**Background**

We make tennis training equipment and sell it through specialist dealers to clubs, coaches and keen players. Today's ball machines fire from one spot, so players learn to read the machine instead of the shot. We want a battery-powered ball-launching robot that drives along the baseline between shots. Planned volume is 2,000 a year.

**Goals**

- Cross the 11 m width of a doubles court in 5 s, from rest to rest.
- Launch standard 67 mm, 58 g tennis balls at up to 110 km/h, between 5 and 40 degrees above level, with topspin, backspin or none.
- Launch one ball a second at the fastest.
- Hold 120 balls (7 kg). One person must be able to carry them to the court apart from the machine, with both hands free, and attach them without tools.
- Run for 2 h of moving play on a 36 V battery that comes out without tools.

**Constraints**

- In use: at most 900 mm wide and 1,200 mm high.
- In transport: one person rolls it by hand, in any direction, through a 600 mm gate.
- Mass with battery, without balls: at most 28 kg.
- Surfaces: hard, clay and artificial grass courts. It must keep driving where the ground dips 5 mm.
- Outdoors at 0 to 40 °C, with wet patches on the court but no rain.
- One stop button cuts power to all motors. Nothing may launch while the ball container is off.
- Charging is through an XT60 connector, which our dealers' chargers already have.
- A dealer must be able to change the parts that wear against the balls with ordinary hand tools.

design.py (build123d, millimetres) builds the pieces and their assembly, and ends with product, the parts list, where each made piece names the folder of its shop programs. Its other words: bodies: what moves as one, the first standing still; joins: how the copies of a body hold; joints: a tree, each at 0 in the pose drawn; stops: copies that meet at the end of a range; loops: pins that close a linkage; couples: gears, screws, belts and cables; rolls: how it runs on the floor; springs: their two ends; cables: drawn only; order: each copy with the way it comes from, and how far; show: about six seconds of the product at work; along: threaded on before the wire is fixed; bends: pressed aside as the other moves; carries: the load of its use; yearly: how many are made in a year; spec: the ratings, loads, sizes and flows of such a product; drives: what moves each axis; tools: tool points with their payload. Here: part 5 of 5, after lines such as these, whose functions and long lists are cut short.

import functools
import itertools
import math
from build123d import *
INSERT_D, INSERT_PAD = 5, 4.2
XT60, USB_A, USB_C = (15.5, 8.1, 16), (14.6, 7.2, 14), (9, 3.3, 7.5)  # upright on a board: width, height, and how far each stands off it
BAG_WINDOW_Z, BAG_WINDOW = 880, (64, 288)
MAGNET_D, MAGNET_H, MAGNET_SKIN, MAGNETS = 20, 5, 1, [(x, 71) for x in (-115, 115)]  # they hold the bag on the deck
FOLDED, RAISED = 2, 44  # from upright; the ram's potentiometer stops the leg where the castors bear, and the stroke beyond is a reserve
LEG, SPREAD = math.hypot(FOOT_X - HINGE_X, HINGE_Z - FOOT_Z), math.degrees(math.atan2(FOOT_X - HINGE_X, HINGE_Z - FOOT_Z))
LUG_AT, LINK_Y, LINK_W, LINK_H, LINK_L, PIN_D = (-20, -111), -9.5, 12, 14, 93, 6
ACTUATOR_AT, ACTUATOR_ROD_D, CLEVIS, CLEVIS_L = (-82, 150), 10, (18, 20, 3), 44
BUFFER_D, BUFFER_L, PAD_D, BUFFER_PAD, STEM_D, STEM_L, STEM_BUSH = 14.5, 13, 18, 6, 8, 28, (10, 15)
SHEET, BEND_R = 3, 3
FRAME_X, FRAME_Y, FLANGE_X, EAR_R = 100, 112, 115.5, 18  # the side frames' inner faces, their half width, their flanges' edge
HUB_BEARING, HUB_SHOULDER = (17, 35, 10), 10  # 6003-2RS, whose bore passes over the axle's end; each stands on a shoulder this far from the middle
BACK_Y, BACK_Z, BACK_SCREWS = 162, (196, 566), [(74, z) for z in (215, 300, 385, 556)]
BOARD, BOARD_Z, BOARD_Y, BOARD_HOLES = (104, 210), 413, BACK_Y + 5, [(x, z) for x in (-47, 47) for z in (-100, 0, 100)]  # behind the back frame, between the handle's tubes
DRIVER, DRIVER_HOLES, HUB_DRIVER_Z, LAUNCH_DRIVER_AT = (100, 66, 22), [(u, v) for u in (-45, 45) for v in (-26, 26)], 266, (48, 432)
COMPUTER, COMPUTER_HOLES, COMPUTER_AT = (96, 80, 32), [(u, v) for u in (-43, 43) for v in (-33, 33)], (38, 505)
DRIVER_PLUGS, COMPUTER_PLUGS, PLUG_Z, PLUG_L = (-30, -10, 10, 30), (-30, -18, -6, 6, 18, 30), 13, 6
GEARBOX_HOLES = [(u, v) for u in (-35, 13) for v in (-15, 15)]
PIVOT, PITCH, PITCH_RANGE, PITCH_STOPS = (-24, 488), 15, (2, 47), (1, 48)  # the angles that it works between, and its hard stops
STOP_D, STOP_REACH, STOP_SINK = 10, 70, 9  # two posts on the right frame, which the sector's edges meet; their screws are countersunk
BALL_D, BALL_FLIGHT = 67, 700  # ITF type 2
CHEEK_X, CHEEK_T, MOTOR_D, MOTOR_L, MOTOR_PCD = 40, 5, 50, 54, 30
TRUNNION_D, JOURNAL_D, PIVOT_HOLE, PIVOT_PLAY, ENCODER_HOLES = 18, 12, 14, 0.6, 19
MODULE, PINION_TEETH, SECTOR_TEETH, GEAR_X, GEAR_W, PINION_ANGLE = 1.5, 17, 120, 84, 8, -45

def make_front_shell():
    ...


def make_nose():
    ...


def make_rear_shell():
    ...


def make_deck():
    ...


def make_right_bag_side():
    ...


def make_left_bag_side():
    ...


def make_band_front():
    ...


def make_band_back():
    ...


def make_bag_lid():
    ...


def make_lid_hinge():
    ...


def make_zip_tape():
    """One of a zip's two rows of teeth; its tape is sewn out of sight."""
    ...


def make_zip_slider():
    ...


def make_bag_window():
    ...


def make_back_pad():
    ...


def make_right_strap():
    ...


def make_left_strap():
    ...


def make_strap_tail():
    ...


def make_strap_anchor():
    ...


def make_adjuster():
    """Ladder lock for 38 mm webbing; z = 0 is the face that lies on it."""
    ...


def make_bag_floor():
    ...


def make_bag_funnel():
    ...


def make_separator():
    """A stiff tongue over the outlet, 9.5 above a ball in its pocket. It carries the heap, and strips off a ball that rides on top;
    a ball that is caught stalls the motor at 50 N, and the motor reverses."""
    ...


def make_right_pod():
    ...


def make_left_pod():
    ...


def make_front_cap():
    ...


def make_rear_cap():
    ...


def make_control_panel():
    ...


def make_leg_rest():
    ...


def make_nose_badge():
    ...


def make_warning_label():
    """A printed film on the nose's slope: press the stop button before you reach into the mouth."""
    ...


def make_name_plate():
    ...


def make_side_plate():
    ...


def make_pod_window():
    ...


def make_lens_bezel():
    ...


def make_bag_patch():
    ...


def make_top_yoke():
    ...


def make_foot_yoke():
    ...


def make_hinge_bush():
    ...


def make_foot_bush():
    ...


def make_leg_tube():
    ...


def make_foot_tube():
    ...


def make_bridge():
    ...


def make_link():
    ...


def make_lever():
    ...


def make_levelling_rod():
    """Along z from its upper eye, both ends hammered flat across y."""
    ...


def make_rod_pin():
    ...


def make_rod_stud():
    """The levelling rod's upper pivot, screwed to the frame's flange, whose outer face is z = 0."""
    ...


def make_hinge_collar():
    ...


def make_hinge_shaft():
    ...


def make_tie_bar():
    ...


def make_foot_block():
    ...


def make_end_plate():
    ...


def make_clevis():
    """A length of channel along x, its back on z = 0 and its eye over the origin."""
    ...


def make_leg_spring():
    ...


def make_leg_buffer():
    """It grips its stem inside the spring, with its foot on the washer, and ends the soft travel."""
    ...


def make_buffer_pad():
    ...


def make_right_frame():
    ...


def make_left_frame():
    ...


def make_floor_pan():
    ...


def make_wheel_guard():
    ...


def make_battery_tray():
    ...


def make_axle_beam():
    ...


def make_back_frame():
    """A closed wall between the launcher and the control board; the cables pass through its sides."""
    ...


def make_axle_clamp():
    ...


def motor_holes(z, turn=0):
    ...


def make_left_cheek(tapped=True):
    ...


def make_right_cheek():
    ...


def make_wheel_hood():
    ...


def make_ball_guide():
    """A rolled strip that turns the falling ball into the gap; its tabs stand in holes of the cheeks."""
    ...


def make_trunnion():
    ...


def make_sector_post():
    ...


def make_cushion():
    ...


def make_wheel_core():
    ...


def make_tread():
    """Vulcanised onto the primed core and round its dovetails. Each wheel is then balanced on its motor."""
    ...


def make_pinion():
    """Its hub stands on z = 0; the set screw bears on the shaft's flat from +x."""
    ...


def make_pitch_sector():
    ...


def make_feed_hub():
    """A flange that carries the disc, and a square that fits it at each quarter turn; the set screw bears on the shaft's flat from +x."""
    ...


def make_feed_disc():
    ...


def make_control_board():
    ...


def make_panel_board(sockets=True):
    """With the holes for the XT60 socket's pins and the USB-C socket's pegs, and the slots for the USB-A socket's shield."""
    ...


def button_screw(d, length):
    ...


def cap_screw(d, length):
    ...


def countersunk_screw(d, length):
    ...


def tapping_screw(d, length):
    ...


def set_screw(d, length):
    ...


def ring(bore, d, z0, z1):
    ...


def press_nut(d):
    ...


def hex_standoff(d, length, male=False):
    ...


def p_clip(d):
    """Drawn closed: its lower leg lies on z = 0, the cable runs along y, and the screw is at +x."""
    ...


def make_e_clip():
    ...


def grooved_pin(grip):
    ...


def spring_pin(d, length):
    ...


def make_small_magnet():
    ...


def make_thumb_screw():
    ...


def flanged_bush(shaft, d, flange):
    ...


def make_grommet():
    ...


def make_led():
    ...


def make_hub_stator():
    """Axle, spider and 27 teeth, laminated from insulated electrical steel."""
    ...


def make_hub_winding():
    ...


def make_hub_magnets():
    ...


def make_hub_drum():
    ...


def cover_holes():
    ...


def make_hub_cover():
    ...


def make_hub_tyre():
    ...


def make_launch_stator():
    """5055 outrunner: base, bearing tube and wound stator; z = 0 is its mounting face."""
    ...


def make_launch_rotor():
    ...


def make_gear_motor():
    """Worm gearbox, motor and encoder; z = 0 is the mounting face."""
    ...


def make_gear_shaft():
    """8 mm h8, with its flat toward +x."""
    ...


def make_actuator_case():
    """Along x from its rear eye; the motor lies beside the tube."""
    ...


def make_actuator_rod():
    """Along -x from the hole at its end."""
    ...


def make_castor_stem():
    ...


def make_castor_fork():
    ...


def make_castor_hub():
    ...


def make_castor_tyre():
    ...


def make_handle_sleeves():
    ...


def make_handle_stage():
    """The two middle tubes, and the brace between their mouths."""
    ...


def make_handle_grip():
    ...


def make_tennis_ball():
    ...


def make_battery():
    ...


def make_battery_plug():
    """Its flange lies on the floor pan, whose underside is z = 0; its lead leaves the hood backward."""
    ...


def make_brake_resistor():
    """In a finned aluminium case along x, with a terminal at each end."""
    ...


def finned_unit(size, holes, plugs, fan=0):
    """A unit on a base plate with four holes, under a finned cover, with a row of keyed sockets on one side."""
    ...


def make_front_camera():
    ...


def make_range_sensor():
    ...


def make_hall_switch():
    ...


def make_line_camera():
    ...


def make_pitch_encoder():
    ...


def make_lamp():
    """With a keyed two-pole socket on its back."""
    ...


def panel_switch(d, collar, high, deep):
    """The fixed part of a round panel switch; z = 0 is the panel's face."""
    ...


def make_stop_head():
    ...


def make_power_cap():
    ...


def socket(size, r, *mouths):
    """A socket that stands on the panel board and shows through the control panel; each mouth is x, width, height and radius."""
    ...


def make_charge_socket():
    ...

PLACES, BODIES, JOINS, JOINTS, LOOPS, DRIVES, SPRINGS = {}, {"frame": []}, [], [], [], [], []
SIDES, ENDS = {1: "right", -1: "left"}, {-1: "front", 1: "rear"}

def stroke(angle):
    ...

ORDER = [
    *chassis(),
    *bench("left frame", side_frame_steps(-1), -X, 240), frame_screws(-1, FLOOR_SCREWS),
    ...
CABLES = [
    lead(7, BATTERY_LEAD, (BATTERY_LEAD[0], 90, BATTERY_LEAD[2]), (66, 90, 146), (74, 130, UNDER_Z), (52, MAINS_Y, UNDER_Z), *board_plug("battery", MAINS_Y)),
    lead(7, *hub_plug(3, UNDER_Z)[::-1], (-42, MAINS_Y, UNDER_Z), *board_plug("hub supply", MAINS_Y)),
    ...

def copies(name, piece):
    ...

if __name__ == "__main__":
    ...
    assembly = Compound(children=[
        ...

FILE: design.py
        *copies("Front shell", make_front_shell()),  # Front shell
        *copies("Nose", make_nose()),  # Nose
        *copies("Rear shell", make_rear_shell()),  # Rear shell
        *copies("Deck", make_deck()),  # Deck
        *copies("Right pod", make_right_pod()),  # Right pod
        *copies("Left pod", make_left_pod()),  # Left pod
        *copies("Control panel", make_control_panel()),  # Control panel
        *copies("Front cap", make_front_cap()),  # Front cap
        *copies("Rear cap", make_rear_cap()),  # Rear cap
        *copies("Leg rest", make_leg_rest()),  # Leg rest
        *copies("Nose badge", make_nose_badge()),  # Nose badge
        *copies("Name plate", make_name_plate()),  # Name plate
        *copies("Side plate", make_side_plate()),  # Side plate
        *copies("Pod window", make_pod_window()),  # Pod window
        *copies("Lens bezel", make_lens_bezel()),  # Lens bezel
        *copies("Right bag side", make_right_bag_side()),  # Right bag side
        *copies("Left bag side", make_left_bag_side()),  # Left bag side
        *copies("Band front", make_band_front()),  # Band front
        *copies("Band back", make_band_back()),  # Band back
        *copies("Back pad", make_back_pad()),  # Back pad
        *copies("Bag window", make_bag_window()),  # Bag window
        *copies("Bag floor", make_bag_floor()),  # Bag floor
        *copies("Bag funnel", make_bag_funnel()),  # Bag funnel
        *copies("Separator", make_separator()),  # Separator
        *copies("Bag lid", make_bag_lid()),  # Bag lid
        *copies("Lid hinge", make_lid_hinge()),  # Lid hinge
        *copies("Bag patch", make_bag_patch()),  # Bag patch
        *copies("Right strap", make_right_strap()),  # Right strap
        *copies("Left strap", make_left_strap()),  # Left strap
        *copies("Strap tail", make_strap_tail()),  # Strap tail
        *copies("Strap anchor", make_strap_anchor()),  # Strap anchor
        *copies("Top yoke", make_top_yoke()),  # Top yoke
        *copies("Foot yoke", make_foot_yoke()),  # Foot yoke
        *copies("Bridge", make_bridge()),  # Bridge
        *copies("Link", make_link()),  # Link
        *copies("Lever", make_lever()),  # Lever
        *copies("Hinge bush", make_hinge_bush()),  # Hinge bush
        *copies("Foot bush", make_foot_bush()),  # Foot bush
        *copies("End plate", make_end_plate()),  # End plate
        *copies("Leg tube", make_leg_tube()),  # Leg tube
        *copies("Foot tube", make_foot_tube()),  # Foot tube
        *copies("Levelling rod", make_levelling_rod()),  # Levelling rod
        *copies("Rod pin", make_rod_pin()),  # Rod pin
        *copies("Rod stud", make_rod_stud()),  # Rod stud
        *copies("Hinge collar", make_hinge_collar()),  # Hinge collar
        *copies("Hinge shaft", make_hinge_shaft()),  # Hinge shaft
        *copies("Foot block", make_foot_block()),  # Foot block
        *copies("Right frame", make_right_frame()),  # Right frame
        *copies("Left frame", make_left_frame()),  # Left frame
        *copies("Floor pan", make_floor_pan()),  # Floor pan
        *copies("Back frame", make_back_frame()),  # Back frame
        *copies("Tie bar", make_tie_bar()),  # Tie bar
        *copies("Axle beam", make_axle_beam()),  # Axle beam
        *copies("Axle clamp", make_axle_clamp()),  # Axle clamp
        *copies("Clevis", make_clevis()),  # Clevis
        *copies("Left cheek", make_left_cheek()),  # Left cheek
        *copies("Right cheek", make_right_cheek()),  # Right cheek
        *copies("Ball guide", make_ball_guide()),  # Ball guide
        *copies("Trunnion", make_trunnion()),  # Trunnion
        *copies("Wheel core", make_wheel_core()),  # Wheel core
        *copies("Tread", make_tread()),  # Tread
        *copies("Pinion", make_pinion()),  # Pinion
        *copies("Sector post", make_sector_post()),  # Sector post
        *copies("Cushion", make_cushion()),  # Cushion
        *copies("Feed hub", make_feed_hub()),  # Feed hub
        *copies("Pitch sector", make_pitch_sector()),  # Pitch sector
        *copies("Feed disc", make_feed_disc()),  # Feed disc
        *copies("Control board", make_control_board()),  # Control board
        *copies("Panel board", make_panel_board()),  # Panel board
        *copies("Leg buffer", make_leg_buffer()),  # Leg buffer
        *copies("Buffer pad", make_buffer_pad()),  # Buffer pad
        *copies("Wheel guard", make_wheel_guard()),  # Wheel guard
        *copies("Battery tray", make_battery_tray()),  # Battery tray
        *copies("Wheel hood", make_wheel_hood()),  # Wheel hood
        *copies("Leg spring", make_leg_spring()),  # Leg spring
        *copies("Screw M3x8", button_screw(3, 8)),  # Screw M3x8
        *copies("Screw M4x8", button_screw(4, 8)),  # Screw M4x8
        *copies("Screw M4x10", button_screw(4, 10)),  # Screw M4x10
        *copies("Screw M4x16", button_screw(4, 16)),  # Screw M4x16
        *copies("Screw M5x10", button_screw(5, 10)),  # Screw M5x10
        *copies("Screw M5x12", button_screw(5, 12)),  # Screw M5x12
        *copies("Screw M6x8", button_screw(6, 8)),  # Screw M6x8
        *copies("Screw M6x12", button_screw(6, 12)),  # Screw M6x12
        *copies("Screw M6x16", button_screw(6, 16)),  # Screw M6x16
        *copies("Screw M6x35", cap_screw(6, 35)),  # Screw M6x35
        *copies("Countersunk screw M4x12", countersunk_screw(4, 12)),  # Countersunk screw M4x12
        *copies("Tapping screw 2.2", tapping_screw(2.2, 6.5)),  # Tapping screw 2.2
        *copies("Tapping screw 2.9", tapping_screw(2.9, 9.5)),  # Tapping screw 2.9
        *copies("Tapping screw 3.5x16", tapping_screw(3.5, 16)),  # Tapping screw 3.5x16
        *copies("Tapping screw 3.5x9.5", tapping_screw(3.5, 9.5)),  # Tapping screw 3.5x9.5
        *copies("Insert M4", ring(4, INSERT_D, -4, 0)),  # Insert M4
        *copies("Press nut M4", press_nut(4)),  # Press nut M4
        *copies("Press nut M5", press_nut(5)),  # Press nut M5
        *copies("Board standoff", ring(3, 4.2, 0, BOARD_Y - BACK_Y + SHEET)),  # Board standoff
        *copies("E-clip", make_e_clip()),  # E-clip
        *copies("Encoder magnet", make_small_magnet()),  # Encoder magnet
        *copies("Index magnet", make_small_magnet()),  # Index magnet
        *copies("Bag magnet", make_small_magnet()),  # Bag magnet
        *copies("Dock magnet", ring(0, MAGNET_D, 0, MAGNET_H)),  # Dock magnet
        *copies("Set screw M4x6", set_screw(4, 6)),  # Set screw M4x6
        *copies("Set screw M4x12", set_screw(4, 12)),  # Set screw M4x12
        *copies("Standoff M4x25", hex_standoff(4, 25, True)),  # Standoff M4x25
        *copies("Standoff M4x60", hex_standoff(4, 60, True)),  # Standoff M4x60
        *copies("Spacer M5x80", hex_standoff(5, 80)),  # Spacer M5x80
        *copies("Buffer stem", ring(5, STEM_D, 0, STEM_L)),  # Buffer stem
        *copies("Clevis pin", grooved_pin(CLEVIS[0] + 0.1)),  # Clevis pin
        *copies("Bridge pin", grooved_pin(LINK_W + 6.9)),  # Bridge pin
        *copies("Thumb screw", make_thumb_screw()),  # Thumb screw
        *copies("Pivot bush", flanged_bush(JOURNAL_D, PIVOT_HOLE, 20)),  # Pivot bush
        *copies("Stem bush", flanged_bush(STEM_D, *STEM_BUSH)),  # Stem bush
        *copies("Pitch stop", ring(4, STOP_D, 0, FRAME_X - GEAR_X)),  # Pitch stop
        *copies("Hub stator", make_hub_stator()),  # Hub stator
        *copies("Hub winding", make_hub_winding()),  # Hub winding
        *copies("Hub magnets", make_hub_magnets()),  # Hub magnets
        *copies("Hub drum", make_hub_drum()),  # Hub drum
        *copies("Hub cover", make_hub_cover()),  # Hub cover
        *copies("Hub tyre", make_hub_tyre()),  # Hub tyre
        *copies("Hub bearing", ring(HUB_BEARING[0] + 0.06, HUB_BEARING[1], 0, HUB_BEARING[2])),  # Hub bearing
        *copies("Launch stator", make_launch_stator()),  # Launch stator
        *copies("Launch rotor", make_launch_rotor()),  # Launch rotor
        *copies("Gear motor", make_gear_motor()),  # Gear motor
        *copies("Gear motor shaft", make_gear_shaft()),  # Gear motor shaft
        *copies("Actuator case", make_actuator_case()),  # Actuator case
        *copies("Actuator rod", make_actuator_rod()),  # Actuator rod
        *copies("Castor stem", make_castor_stem()),  # Castor stem
        *copies("Castor fork", make_castor_fork()),  # Castor fork
        *copies("Castor hub", make_castor_hub()),  # Castor hub
        *copies("Castor tyre", make_castor_tyre()),  # Castor tyre
        *copies("Handle sleeves", make_handle_sleeves()),  # Handle sleeves
        *copies("Handle stage", make_handle_stage()),  # Handle stage
        *copies("Handle grip", make_handle_grip()),  # Handle grip
        *copies("Battery", make_battery()),  # Battery
        *copies("Battery plug", make_battery_plug()),  # Battery plug
        *copies("Motor driver", finned_unit(DRIVER, DRIVER_HOLES, DRIVER_PLUGS)),  # Motor driver
        *copies("Vision computer", finned_unit(COMPUTER, COMPUTER_HOLES, COMPUTER_PLUGS, 40)),  # Vision computer
        *copies("Front camera", make_front_camera()),  # Front camera
        *copies("Line camera", make_line_camera()),  # Line camera
        *copies("Range sensor", make_range_sensor()),  # Range sensor
        *copies("Pitch encoder", make_pitch_encoder()),  # Pitch encoder
        *copies("Index switch", make_hall_switch()),  # Index switch
        *copies("Dock switch", make_hall_switch()),  # Dock switch
        *copies("Brake resistor", make_brake_resistor()),  # Brake resistor
        *copies("Lamp", make_lamp()),  # Lamp
        *copies("Stop switch", panel_switch(16, 20, 5, 28)),  # Stop switch
        *copies("Stop button", make_stop_head()),  # Stop button
        *copies("Stop nut", ring(16, 20, -4, 0)),  # Stop nut
        *copies("Power switch", panel_switch(19, 23, 3, 30)),  # Power switch
        *copies("Power button", make_power_cap()),  # Power button
        *copies("Power nut", ring(19, 24, -3, 0)),  # Power nut
        *copies("Charge socket", make_charge_socket()),  # Charge socket
        *copies("USB-A socket", socket(USB_A, 0.6, (0, 12.5, 5.1, 0.4))),  # USB-A socket
        *copies("USB-C socket", socket(USB_C, 1.5, (0, 8.3, 2.5, 1.1))),  # USB-C socket
        *copies("Charge lamp", make_led()),  # Charge lamp
        *copies("Adjuster", make_adjuster()),  # Adjuster
        *copies("Zip tape", make_zip_tape()),  # Zip tape
        *copies("Zip slider", make_zip_slider()),  # Zip slider
        *copies("Cable clip 5", p_clip(5)),  # Cable clip 5
        *copies("Cable clip 6", p_clip(6)),  # Cable clip 6
        *copies("Washer M5", ring(5.3, 25, 0, 1.5)),  # Washer M5
        *copies("Grommet", make_grommet()),  # Grommet
        *copies("Washer M6", ring(6.4, 18, 0, 1.6)),  # Washer M6
        *copies("Link pin", spring_pin(4, 16)),  # Link pin
        *copies("Lever pin", spring_pin(3, 40)),  # Lever pin
        *copies("Stop pin", spring_pin(3, 30)),  # Stop pin
        *copies("Warning label", make_warning_label()),  # Warning label
        *copies("Tennis ball", make_tennis_ball()),  # Tennis ball
    ])

SHELL, NYLON, ACETAL, PLATE, PROFILE, BAR, TURNED = "PC-ABS", "PA6-GF30", "acetal (POM)", "aluminium 5052-H32", "aluminium 6063-T6", "aluminium 6061-T6", "free-cutting steel 11SMnPb30"
LIGHT, GREY, DARK, BLACK, PURPLE = "#cfd0d8 plastic", "#73757e plastic", "#55565d plastic", "#222326 plastic", "#a074e8 plastic"
# The caps and the windows of bag and pods are tinted, and let light through; the bag's foam and the straps are faced with cloth
CLOTH, ANODISED, MOTOR_GREY = "#45464a fabric", "#26272a anodised", "#58595d paint"
HUB = "hub motor 6.5 inch, 36 V 350 W, Hall sensors, two 6003-2RS bearings, solid tyre"
OUTRUNNER = "brushless outrunner motor 5055, 220 KV, 36 V 300 W, Hall sensors, two ball bearings, lead at the back"
WORM = "worm gear motor 24 V 30 rpm, 1.8 N m, 58 x 40, shaft 8 mm, with encoder"
ACTUATOR = "electric linear actuator 24 V, 500 N, 10 mm/s, stroke 80, self-locking, with end switches and 10k position potentiometer"
CASTOR = "twin-wheel swivel castor 50 x 29, stem M10 x 20, 40 kg"
HANDLE = "telescopic luggage handle, two stages, 450 travel, self-locking, with release button"
STOP = "emergency stop button 16 mm, 34 mm head, twist release, 2 NC"
ZIP = "coil zip no. 8, closed end, 160 long, with locking slider"
HALL = "Hall switch 3.3 V, 3 mT, either pole, in a flanged case"
POWER = "panel push button 19 mm, latching, 36 V 5 A"


def made(folder, material, finish):
    return {"folder": folder, "material": material, "finish": finish}


def bought(name, material, grams, threads=None, finish=None):
    return {"bought": name, "material": material, "finish": finish or material, "grams": grams, **({"threads": threads} if threads else {})}


def tapped(d, z0, z1, x=0, y=0, pitch=None):
    return {"male": False, "d": d, "pitch": pitch or {4: 0.7, 5: 0.8, 10: 1.5}[d], "from": [x, y, z0], "to": [x, y, z1]}


def stud(d, z0, z1, pitch=None):
    return tapped(d, z0, z1, pitch=pitch) | {"male": True}


PIECES = {
    "Right flank": made("right_flank", SHELL, LIGHT),
    "Left flank": made("left_flank", SHELL, LIGHT),
    "Front shell": made("front_shell", SHELL, DARK),
    "Nose": made("nose", SHELL, "#a9abb2 plastic"),
    "Rear shell": made("rear_shell", SHELL, "#83858e plastic"),
    "Deck": made("deck", SHELL, GREY),
    "Right pod": made("right_pod", SHELL, "#a0a2a9 plastic"),
    "Left pod": made("left_pod", SHELL, "#a0a2a9 plastic"),
    "Control panel": made("control_panel", SHELL, "#9a9ca5 plastic"),
    "Front cap": made("front_cap", "PC", PURPLE),
    "Rear cap": made("rear_cap", "PC", PURPLE),
    "Leg rest": made("leg_rest", "TPU", BLACK),
    "Nose badge": made("nose_badge", "acrylic", BLACK),
    "Name plate": made("name_plate", "acrylic", BLACK),
    "Side plate": made("side_plate", "acrylic", PURPLE),
    "Pod window": made("pod_window", "acrylic", "#3a3b40 plastic"),
    "Lens bezel": made("lens_bezel", "acrylic", "#3a3b40 plastic"),
    "Right bag side": made("right_bag_side", "foam", "#c6c8d0 fabric"),
    "Left bag side": made("left_bag_side", "foam", "#c6c8d0 fabric"),
    "Band front": made("band_front", "foam", "#85888f fabric"),
    "Band back": made("band_back", "foam", "#85888f fabric"),
    "Back pad": made("back_pad", "foam", CLOTH),
    "Bag window": made("bag_window", "TPU", "#6a2bc4 plastic"),
    "Bag floor": made("bag_floor", SHELL, DARK),
    "Bag funnel": made("bag_funnel", "PP", BLACK),
    "Separator": made("separator", PLATE, ANODISED),
    "Bag lid": made("bag_lid", "foam", "#85888f fabric"),
    "Lid hinge": made("lid_hinge", "fabric", "#85888f fabric"),
    "Bag patch": made("bag_patch", "rubber", "black rubber"),
    "Right strap": made("right_strap", "foam", CLOTH),
    "Left strap": made("left_strap", "foam", CLOTH),
    "Strap tail": made("strap_tail", "fabric", CLOTH),
    "Strap anchor": made("strap_anchor", "fabric", CLOTH),
    "Top yoke": made("top_yoke", NYLON, GREY),
    "Foot yoke": made("foot_yoke", NYLON, GREY),
    "Bridge": made("bridge", NYLON, GREY),
    "Link": made("link", NYLON, DARK),
    "Lever": made("lever", NYLON, GREY),
    "Hinge bush": made("hinge_bush", ACETAL, DARK),
    "Foot bush": made("foot_bush", ACETAL, GREY),
    "End plate": made("end_plate", "ABS", GREY),
    "Leg tube": made("leg_tube", PROFILE, "aluminium"),
    "Foot tube": made("foot_tube", PROFILE, "aluminium"),
    "Levelling rod": made("levelling_rod", "mild steel S235", "zinc steel"),
    "Rod pin": made("rod_pin", TURNED, "zinc steel"),
    "Rod stud": made("rod_stud", TURNED, "zinc steel"),
    "Hinge collar": made("hinge_collar", "brass C360", "brass"),
    "Hinge shaft": made("hinge_shaft", TURNED, "zinc steel"),
    "Foot block": made("foot_block", "aluminium A380", "#7b7d86 paint"),
    "Right frame": made("right_frame", PLATE, ANODISED),
    "Left frame": made("left_frame", PLATE, ANODISED),
    "Floor pan": made("floor_pan", PLATE, ANODISED),
    "Back frame": made("back_frame", PLATE, ANODISED),
    "Tie bar": made("tie_bar", BAR, "aluminium"),
    "Axle beam": made("axle_beam", BAR, "aluminium"),
    "Axle clamp": made("axle_clamp", PROFILE, "aluminium"),
    "Clevis": made("clevis", PROFILE, "aluminium"),
    "Left cheek": made("left_cheek", PLATE, ANODISED),
    "Right cheek": made("right_cheek", PLATE, ANODISED),
    "Ball guide": made("ball_guide", PLATE, ANODISED),
    "Trunnion": made("trunnion", BAR, "aluminium"),
    "Wheel core": made("wheel_core", NYLON, BLACK),
    "Tread": made("tread", "rubber NR", "black rubber"),
    "Pinion": made("pinion", TURNED, "zinc steel"),
    "Sector post": made("sector_post", BAR, "aluminium"),
    "Cushion": made("cushion", "rubber NR", "black rubber"),
    "Feed hub": made("feed_hub", BAR, "aluminium"),
    "Pitch sector": made("pitch_sector", ACETAL, BLACK),
    "Feed disc": made("feed_disc", "PP", BLACK),
    "Control board": made("control_board", "FR4", "green"),
    "Panel board": made("panel_board", "FR4", "green"),
    "Leg buffer": made("leg_buffer", "rubber NR", "black rubber"),
    "Buffer pad": made("buffer_pad", "rubber NR", "black rubber"),
    "Wheel guard": made("wheel_guard", "PP", BLACK),
    "Battery tray": made("battery_tray", "PC-ABS V0", BLACK),
    "Wheel hood": made("wheel_hood", SHELL, BLACK),
    "Leg spring": made("leg_spring", "spring steel", "zinc steel"),
    "Screw M3x8": {"bought": "ISO7380 M3x8"},
    "Screw M4x8": {"bought": "ISO7380 M4x8"},
    "Screw M4x10": {"bought": "ISO7380 M4x10"},
    "Screw M4x16": {"bought": "ISO7380 M4x16"},
    "Screw M5x10": {"bought": "ISO7380 M5x10"},
    "Screw M5x12": {"bought": "ISO7380 M5x12"},
    "Screw M6x8": {"bought": "ISO7380 M6x8"},
    "Screw M6x12": {"bought": "ISO7380 M6x12"},

    "Screw M6x16": {"bought": "ISO7380 M6x16"},
    "Screw M6x35": {"bought": "ISO4762 M6x35"},
    "Countersunk screw M4x12": {"bought": "ISO10642 M4x12"},
    "Tapping screw 2.2": {"bought": "TAPPING 2.2x6.5"},
    "Tapping screw 2.9": {"bought": "TAPPING 2.9x9.5"},
    "Tapping screw 3.5x16": {"bought": "TAPPING 3.5x16"},
    "Tapping screw 3.5x9.5": {"bought": "TAPPING 3.5x9.5"},
    "Insert M4": {"bought": "INSERT M4x4"},
    "Press nut M4": {"bought": "CLINCH M4"},
    "Press nut M5": {"bought": "CLINCH M5"},
    "Board standoff": {"bought": "STANDOFF M3x8"},
    "E-clip": {"bought": "DIN6799 5"},
    "Encoder magnet": bought("neodymium magnet 6 x 3 for angle encoders, diametrically magnetised", "steel", 0.64),
    "Index magnet": {"bought": "MAGNET 6x3"},  # axially magnetised, and so is the bag's
    "Bag magnet": {"bought": "MAGNET 6x3"},
    "Dock magnet": {"bought": "MAGNET 20x5"},
    "Set screw M4x6": {"bought": "ISO4026 M4x6"},
    "Set screw M4x12": {"bought": "ISO4026 M4x12"},
    "Standoff M4x25": bought("hexagon standoff M4 x 25, male-female", "brass", 7, [tapped(4, 25, 13), stud(4, 0, -6)]),
    "Standoff M4x60": bought("hexagon standoff M4 x 60, male-female", "aluminium", 7, [tapped(4, 60, 48), stud(4, 0, -6)]),
    "Spacer M5x80": bought("hexagon standoff M5 x 80, female-female", "aluminium", 11, [tapped(5, 0, 12), tapped(5, 80, 68)]),
    "Buffer stem": bought("round spacer M5 x 28, outside 8, tapped through", "stainless steel", 6.8, [tapped(5, 0, STEM_L)]),
    "Clevis pin": bought("grooved clevis pin 6 x 20", "steel", 5),
    "Bridge pin": bought("grooved clevis pin 6 x 21", "steel", 5),
    "Thumb screw": bought("knurled thumb screw DIN 464 M5 x 16, with a nylon locking patch", "steel", 17, [stud(5, 0, -16)]),
    "Pivot bush": bought("flanged plain bush 12 x 14 x 4, flange 20, plastic", "acetal", 0.5, finish=BLACK),
    "Stem bush": bought("flanged plain bush 8 x 10 x 4, flange 15, plastic", "acetal", 0.3, finish=BLACK),
    "Pitch stop": bought("round spacer M4 x 16, outside 10, tapped through", "stainless steel", 8.3, [tapped(4, 0, FRAME_X - GEAR_X)]),
    "Hub stator": bought(HUB, "steel", 770),
    "Hub winding": bought(HUB, "copper", 340),
    "Hub magnets": bought(HUB, "steel", 300),
    "Hub drum": bought(HUB, "aluminium", 420, [tapped(4, 19, 10, *p) for p in cover_holes()], finish=MOTOR_GREY),
    "Hub cover": bought(HUB, "aluminium", 130, finish=MOTOR_GREY),
    "Hub tyre": bought(HUB, "rubber", 400, finish="#37383c rubber"),
    "Hub bearing": bought(HUB, "steel", 39),
    "Launch stator": bought(OUTRUNNER, "aluminium", 220, [tapped(4, 0, 7, *p) for p in motor_holes(0)]),
    "Launch rotor": bought(OUTRUNNER, "steel", 170, [tapped(4, MOTOR_L, MOTOR_L - 4.8, *p) for p in motor_holes(0)], finish="black paint"),
    "Gear motor": bought(WORM, "zinc", 395, [tapped(4, 0, -6, *p) for p in GEARBOX_HOLES]),
    "Gear motor shaft": bought(WORM, "steel", 19),
    "Actuator case": bought(ACTUATOR, "aluminium", 340),
    "Actuator rod": bought(ACTUATOR, "stainless steel", 50),
    "Castor stem": bought(CASTOR, "steel", 55, [stud(10, 0, 20)], finish="zinc steel"),
    "Castor fork": bought(CASTOR, "steel", 80, finish="#85878f paint"),
    "Castor hub": bought(CASTOR, "PA6", 30, finish="#dcdde2 plastic"),
    "Castor tyre": bought(CASTOR, "rubber", 28, finish="#37383c rubber"),
    "Handle sleeves": bought(HANDLE, "aluminium", 260, finish=ANODISED),
    "Handle stage": bought(HANDLE, "aluminium", 135, finish=ANODISED),
    "Handle grip": bought(HANDLE, "aluminium", 230, finish=DARK),
    "Battery": bought("lithium-ion pack 36 V 7 Ah 10S2P of 10 A cells, with 20 A protection board, thermistor and recessed blade socket", "ABS", 1300, finish=BLACK),
    "Battery plug": bought("two-pole blind-mate blade plug for battery packs, 60 V 30 A, flanged, with two guide pins and a lead", "PA6", 22, finish=BLACK),
    "Motor driver": bought("dual brushless motor driver 36 V, 2 x 15 A, Hall inputs, CAN, enable input, 5 V logic supply", "aluminium", 190),
    "Vision computer": bought("vision computer 36 V 15 W with Wi-Fi, heat sink and fan", "aluminium", 220),
    "Front camera": bought("4K wide-angle camera module, USB, 5 V, with JST PH socket", "glass", 14, finish=BLACK),
    "Line camera": bought("line camera, 12 mm barrel, USB, 5 V, with JST PH socket", "glass", 7, finish=BLACK),
    "Range sensor": bought("time-of-flight obstacle sensor 5 V, with JST PH socket", "ABS", 9, finish=BLACK),
    "Pitch encoder": bought("magnetic angle encoder 12 bit, 3.3 V", "ABS", 8, finish=BLACK),
    "Index switch": bought(HALL, "ABS", 2, finish=BLACK),
    "Dock switch": bought(HALL, "ABS", 2, finish=BLACK),
    "Brake resistor": bought("wirewound resistor 4.7 ohm 100 W, in an aluminium case", "aluminium", 115),
    "Lamp": bought("LED lamp module 5 V 0.5 W, with JST PH socket", "PC", 2, finish="#b3202a plastic"),
    "Stop switch": bought(STOP, "PA6", 10, [stud(16, 0, -9.5, 1)], finish=BLACK),
    "Stop button": bought(STOP, "PA6", 6, finish="#e5384d plastic"),
    "Stop nut": bought(STOP, "PA6", 1.5, [tapped(16, 0, -4, pitch=1)], finish=BLACK),
    "Power switch": bought(POWER, "stainless steel", 18, [stud(19, 0, -9.5, 1)]),
    "Power button": bought(POWER, "stainless steel", 3, finish="white plastic"),
    "Power nut": bought(POWER, "brass", 3, [tapped(19, 0, -3, pitch=1)]),
    "Charge socket": bought("XT60 socket, upright on a board", "PA6", 6, finish="#e0a526 plastic"),
    "USB-A socket": bought("USB-A socket, upright on a board", "steel", 2),
    "USB-C socket": bought("USB-C socket, upright on a board", "steel", 1),
    "Charge lamp": bought("LED 3 mm white, 20 mA", "PC", 0.2, finish="white plastic"),
    "Adjuster": bought("ladder lock for 38 mm webbing", "acetal", 5, finish="#b9bbc0 plastic"),
    "Zip tape": bought(ZIP, "PA6", 1.5, finish=BLACK),
    "Zip slider": bought(ZIP, "zinc", 3, finish="black paint"),
    "Cable clip 5": bought("nylon P-clip 5 mm, 10 wide, M4, black", "PA6", 0.6, finish=BLACK) | {"flexible": True},
    "Cable clip 6": bought("nylon P-clip 6 mm, 10 wide, M4, black", "PA6", 0.65, finish=BLACK) | {"flexible": True},
    "Washer M5": bought("penny washer 5.3 x 25 x 1.5", "steel", 5.5, finish="zinc steel"),
    "Grommet": bought("split rubber cable grommet with a tapered lip, hole 22, bore 8", "rubber", 3.5, finish="black rubber"),
    "Washer M6": bought("washer ISO 7093 6.4 x 18 x 1.6", "steel", 2.8, finish="zinc steel"),
    "Link pin": bought("spring pin ISO 8752 4 x 16, slotted", "stainless steel", 0.9),
    "Lever pin": bought("spring pin ISO 8752 3 x 40, slotted", "stainless steel", 1.3),
    "Stop pin": bought("spring pin ISO 8752 3 x 30, slotted", "stainless steel", 1),
    "Warning label": bought("printed polycarbonate film label 110 x 32, self-adhesive: press the stop button before reaching in", "PC", 1.2, finish="#f2c230 plastic"),
    "Tennis ball": bought("tennis ball 67", "rubber", 58, finish="#cfe23a felt") | {"prop": True},
}

RAMS = [f"{side} ram" for side in SIDES.values()]
BALLS_KG = 7  # 120 balls


def shot(number, roll, angle):
    spin = lambda turns: {"upper wheel": -360 * turns, "lower wheel": 360 * turns}
    return [{"move": {"ball": 0}, "seconds": 0.02}, {"move": {"roll": roll, "pitch": angle - PITCH, "feed": 90 * number, **spin(4 * number - 1)}, "seconds": 1.1},
            {"move": {"ball": BALL_FLIGHT, **spin(4 * number)}, "seconds": 0.4, "steady": True}]


product = {
    "name": "Tennis ball robot",
    "yearly": 2000,
    "pieces": PIECES,
    "bodies": BODIES,
    "joins": JOINS,
    "joints": JOINTS,
    "stops": [{"joint": "pitch", "at": angle - PITCH, "between": ["Pitch sector-1", f"Pitch stop-{k + 1}"]} for k, angle in enumerate(PITCH_STOPS)],
    "loops": LOOPS,
    "springs": SPRINGS,
    "couples": [{"follows": "pinion", "drive": "pitch", "ratio": SECTOR_TEETH / PINION_TEETH, "between": ["Pinion-1", "Pitch sector-1"]}],
    "bends": [[f"{side.title()} strap-1", "Handle grip-1"] for side in SIDES.values()],
    "drives": DRIVES,
    "rolls": {"along": [1, 0, 0], "wheels": [["front wheel", "Hub tyre-1"], ["rear wheel", "Hub tyre-2"], *[[f"{side} {end} castor", f"Castor tyre-{k + 1}"] for k, (side, end) in enumerate(itertools.product(SIDES.values(), ENDS.values()))]]},
    "tools": [{"on": "Bag floor-1", "at": [0, 0, BAG_WINDOW_Z], "payload_kg": BALLS_KG}],
    "carries": [{"on": ["Bag funnel-1", "Feed disc-1"], "newtons": 10 * BALLS_KG}],
    "cables": CABLES,
    "order": ORDER,
    "show": [{"light": True, "seconds": 0.2}, *[{"move": {ram: stroke(angle)}, "seconds": 0.4} for ram in RAMS for angle in (RAISED, SPREAD)],
             *shot(1, 450, PITCH_RANGE[1]), *shot(2, -450, PITCH_RANGE[0]), *shot(3, 0, PITCH)],
    "spec": {
        "grams": 25200,
        "size": [800, None, 1080], "volts": 36, "watts": 123, "run_hours": 2,
        "work": [{"drive": ram, "by": "motor", "out": ram.replace("ram", "leg"), "travel": RAISED - FOLDED, "newtons": 31000, "rated": 500} for ram in RAMS],  # folding lifts the full robot onto its castors
    },
}
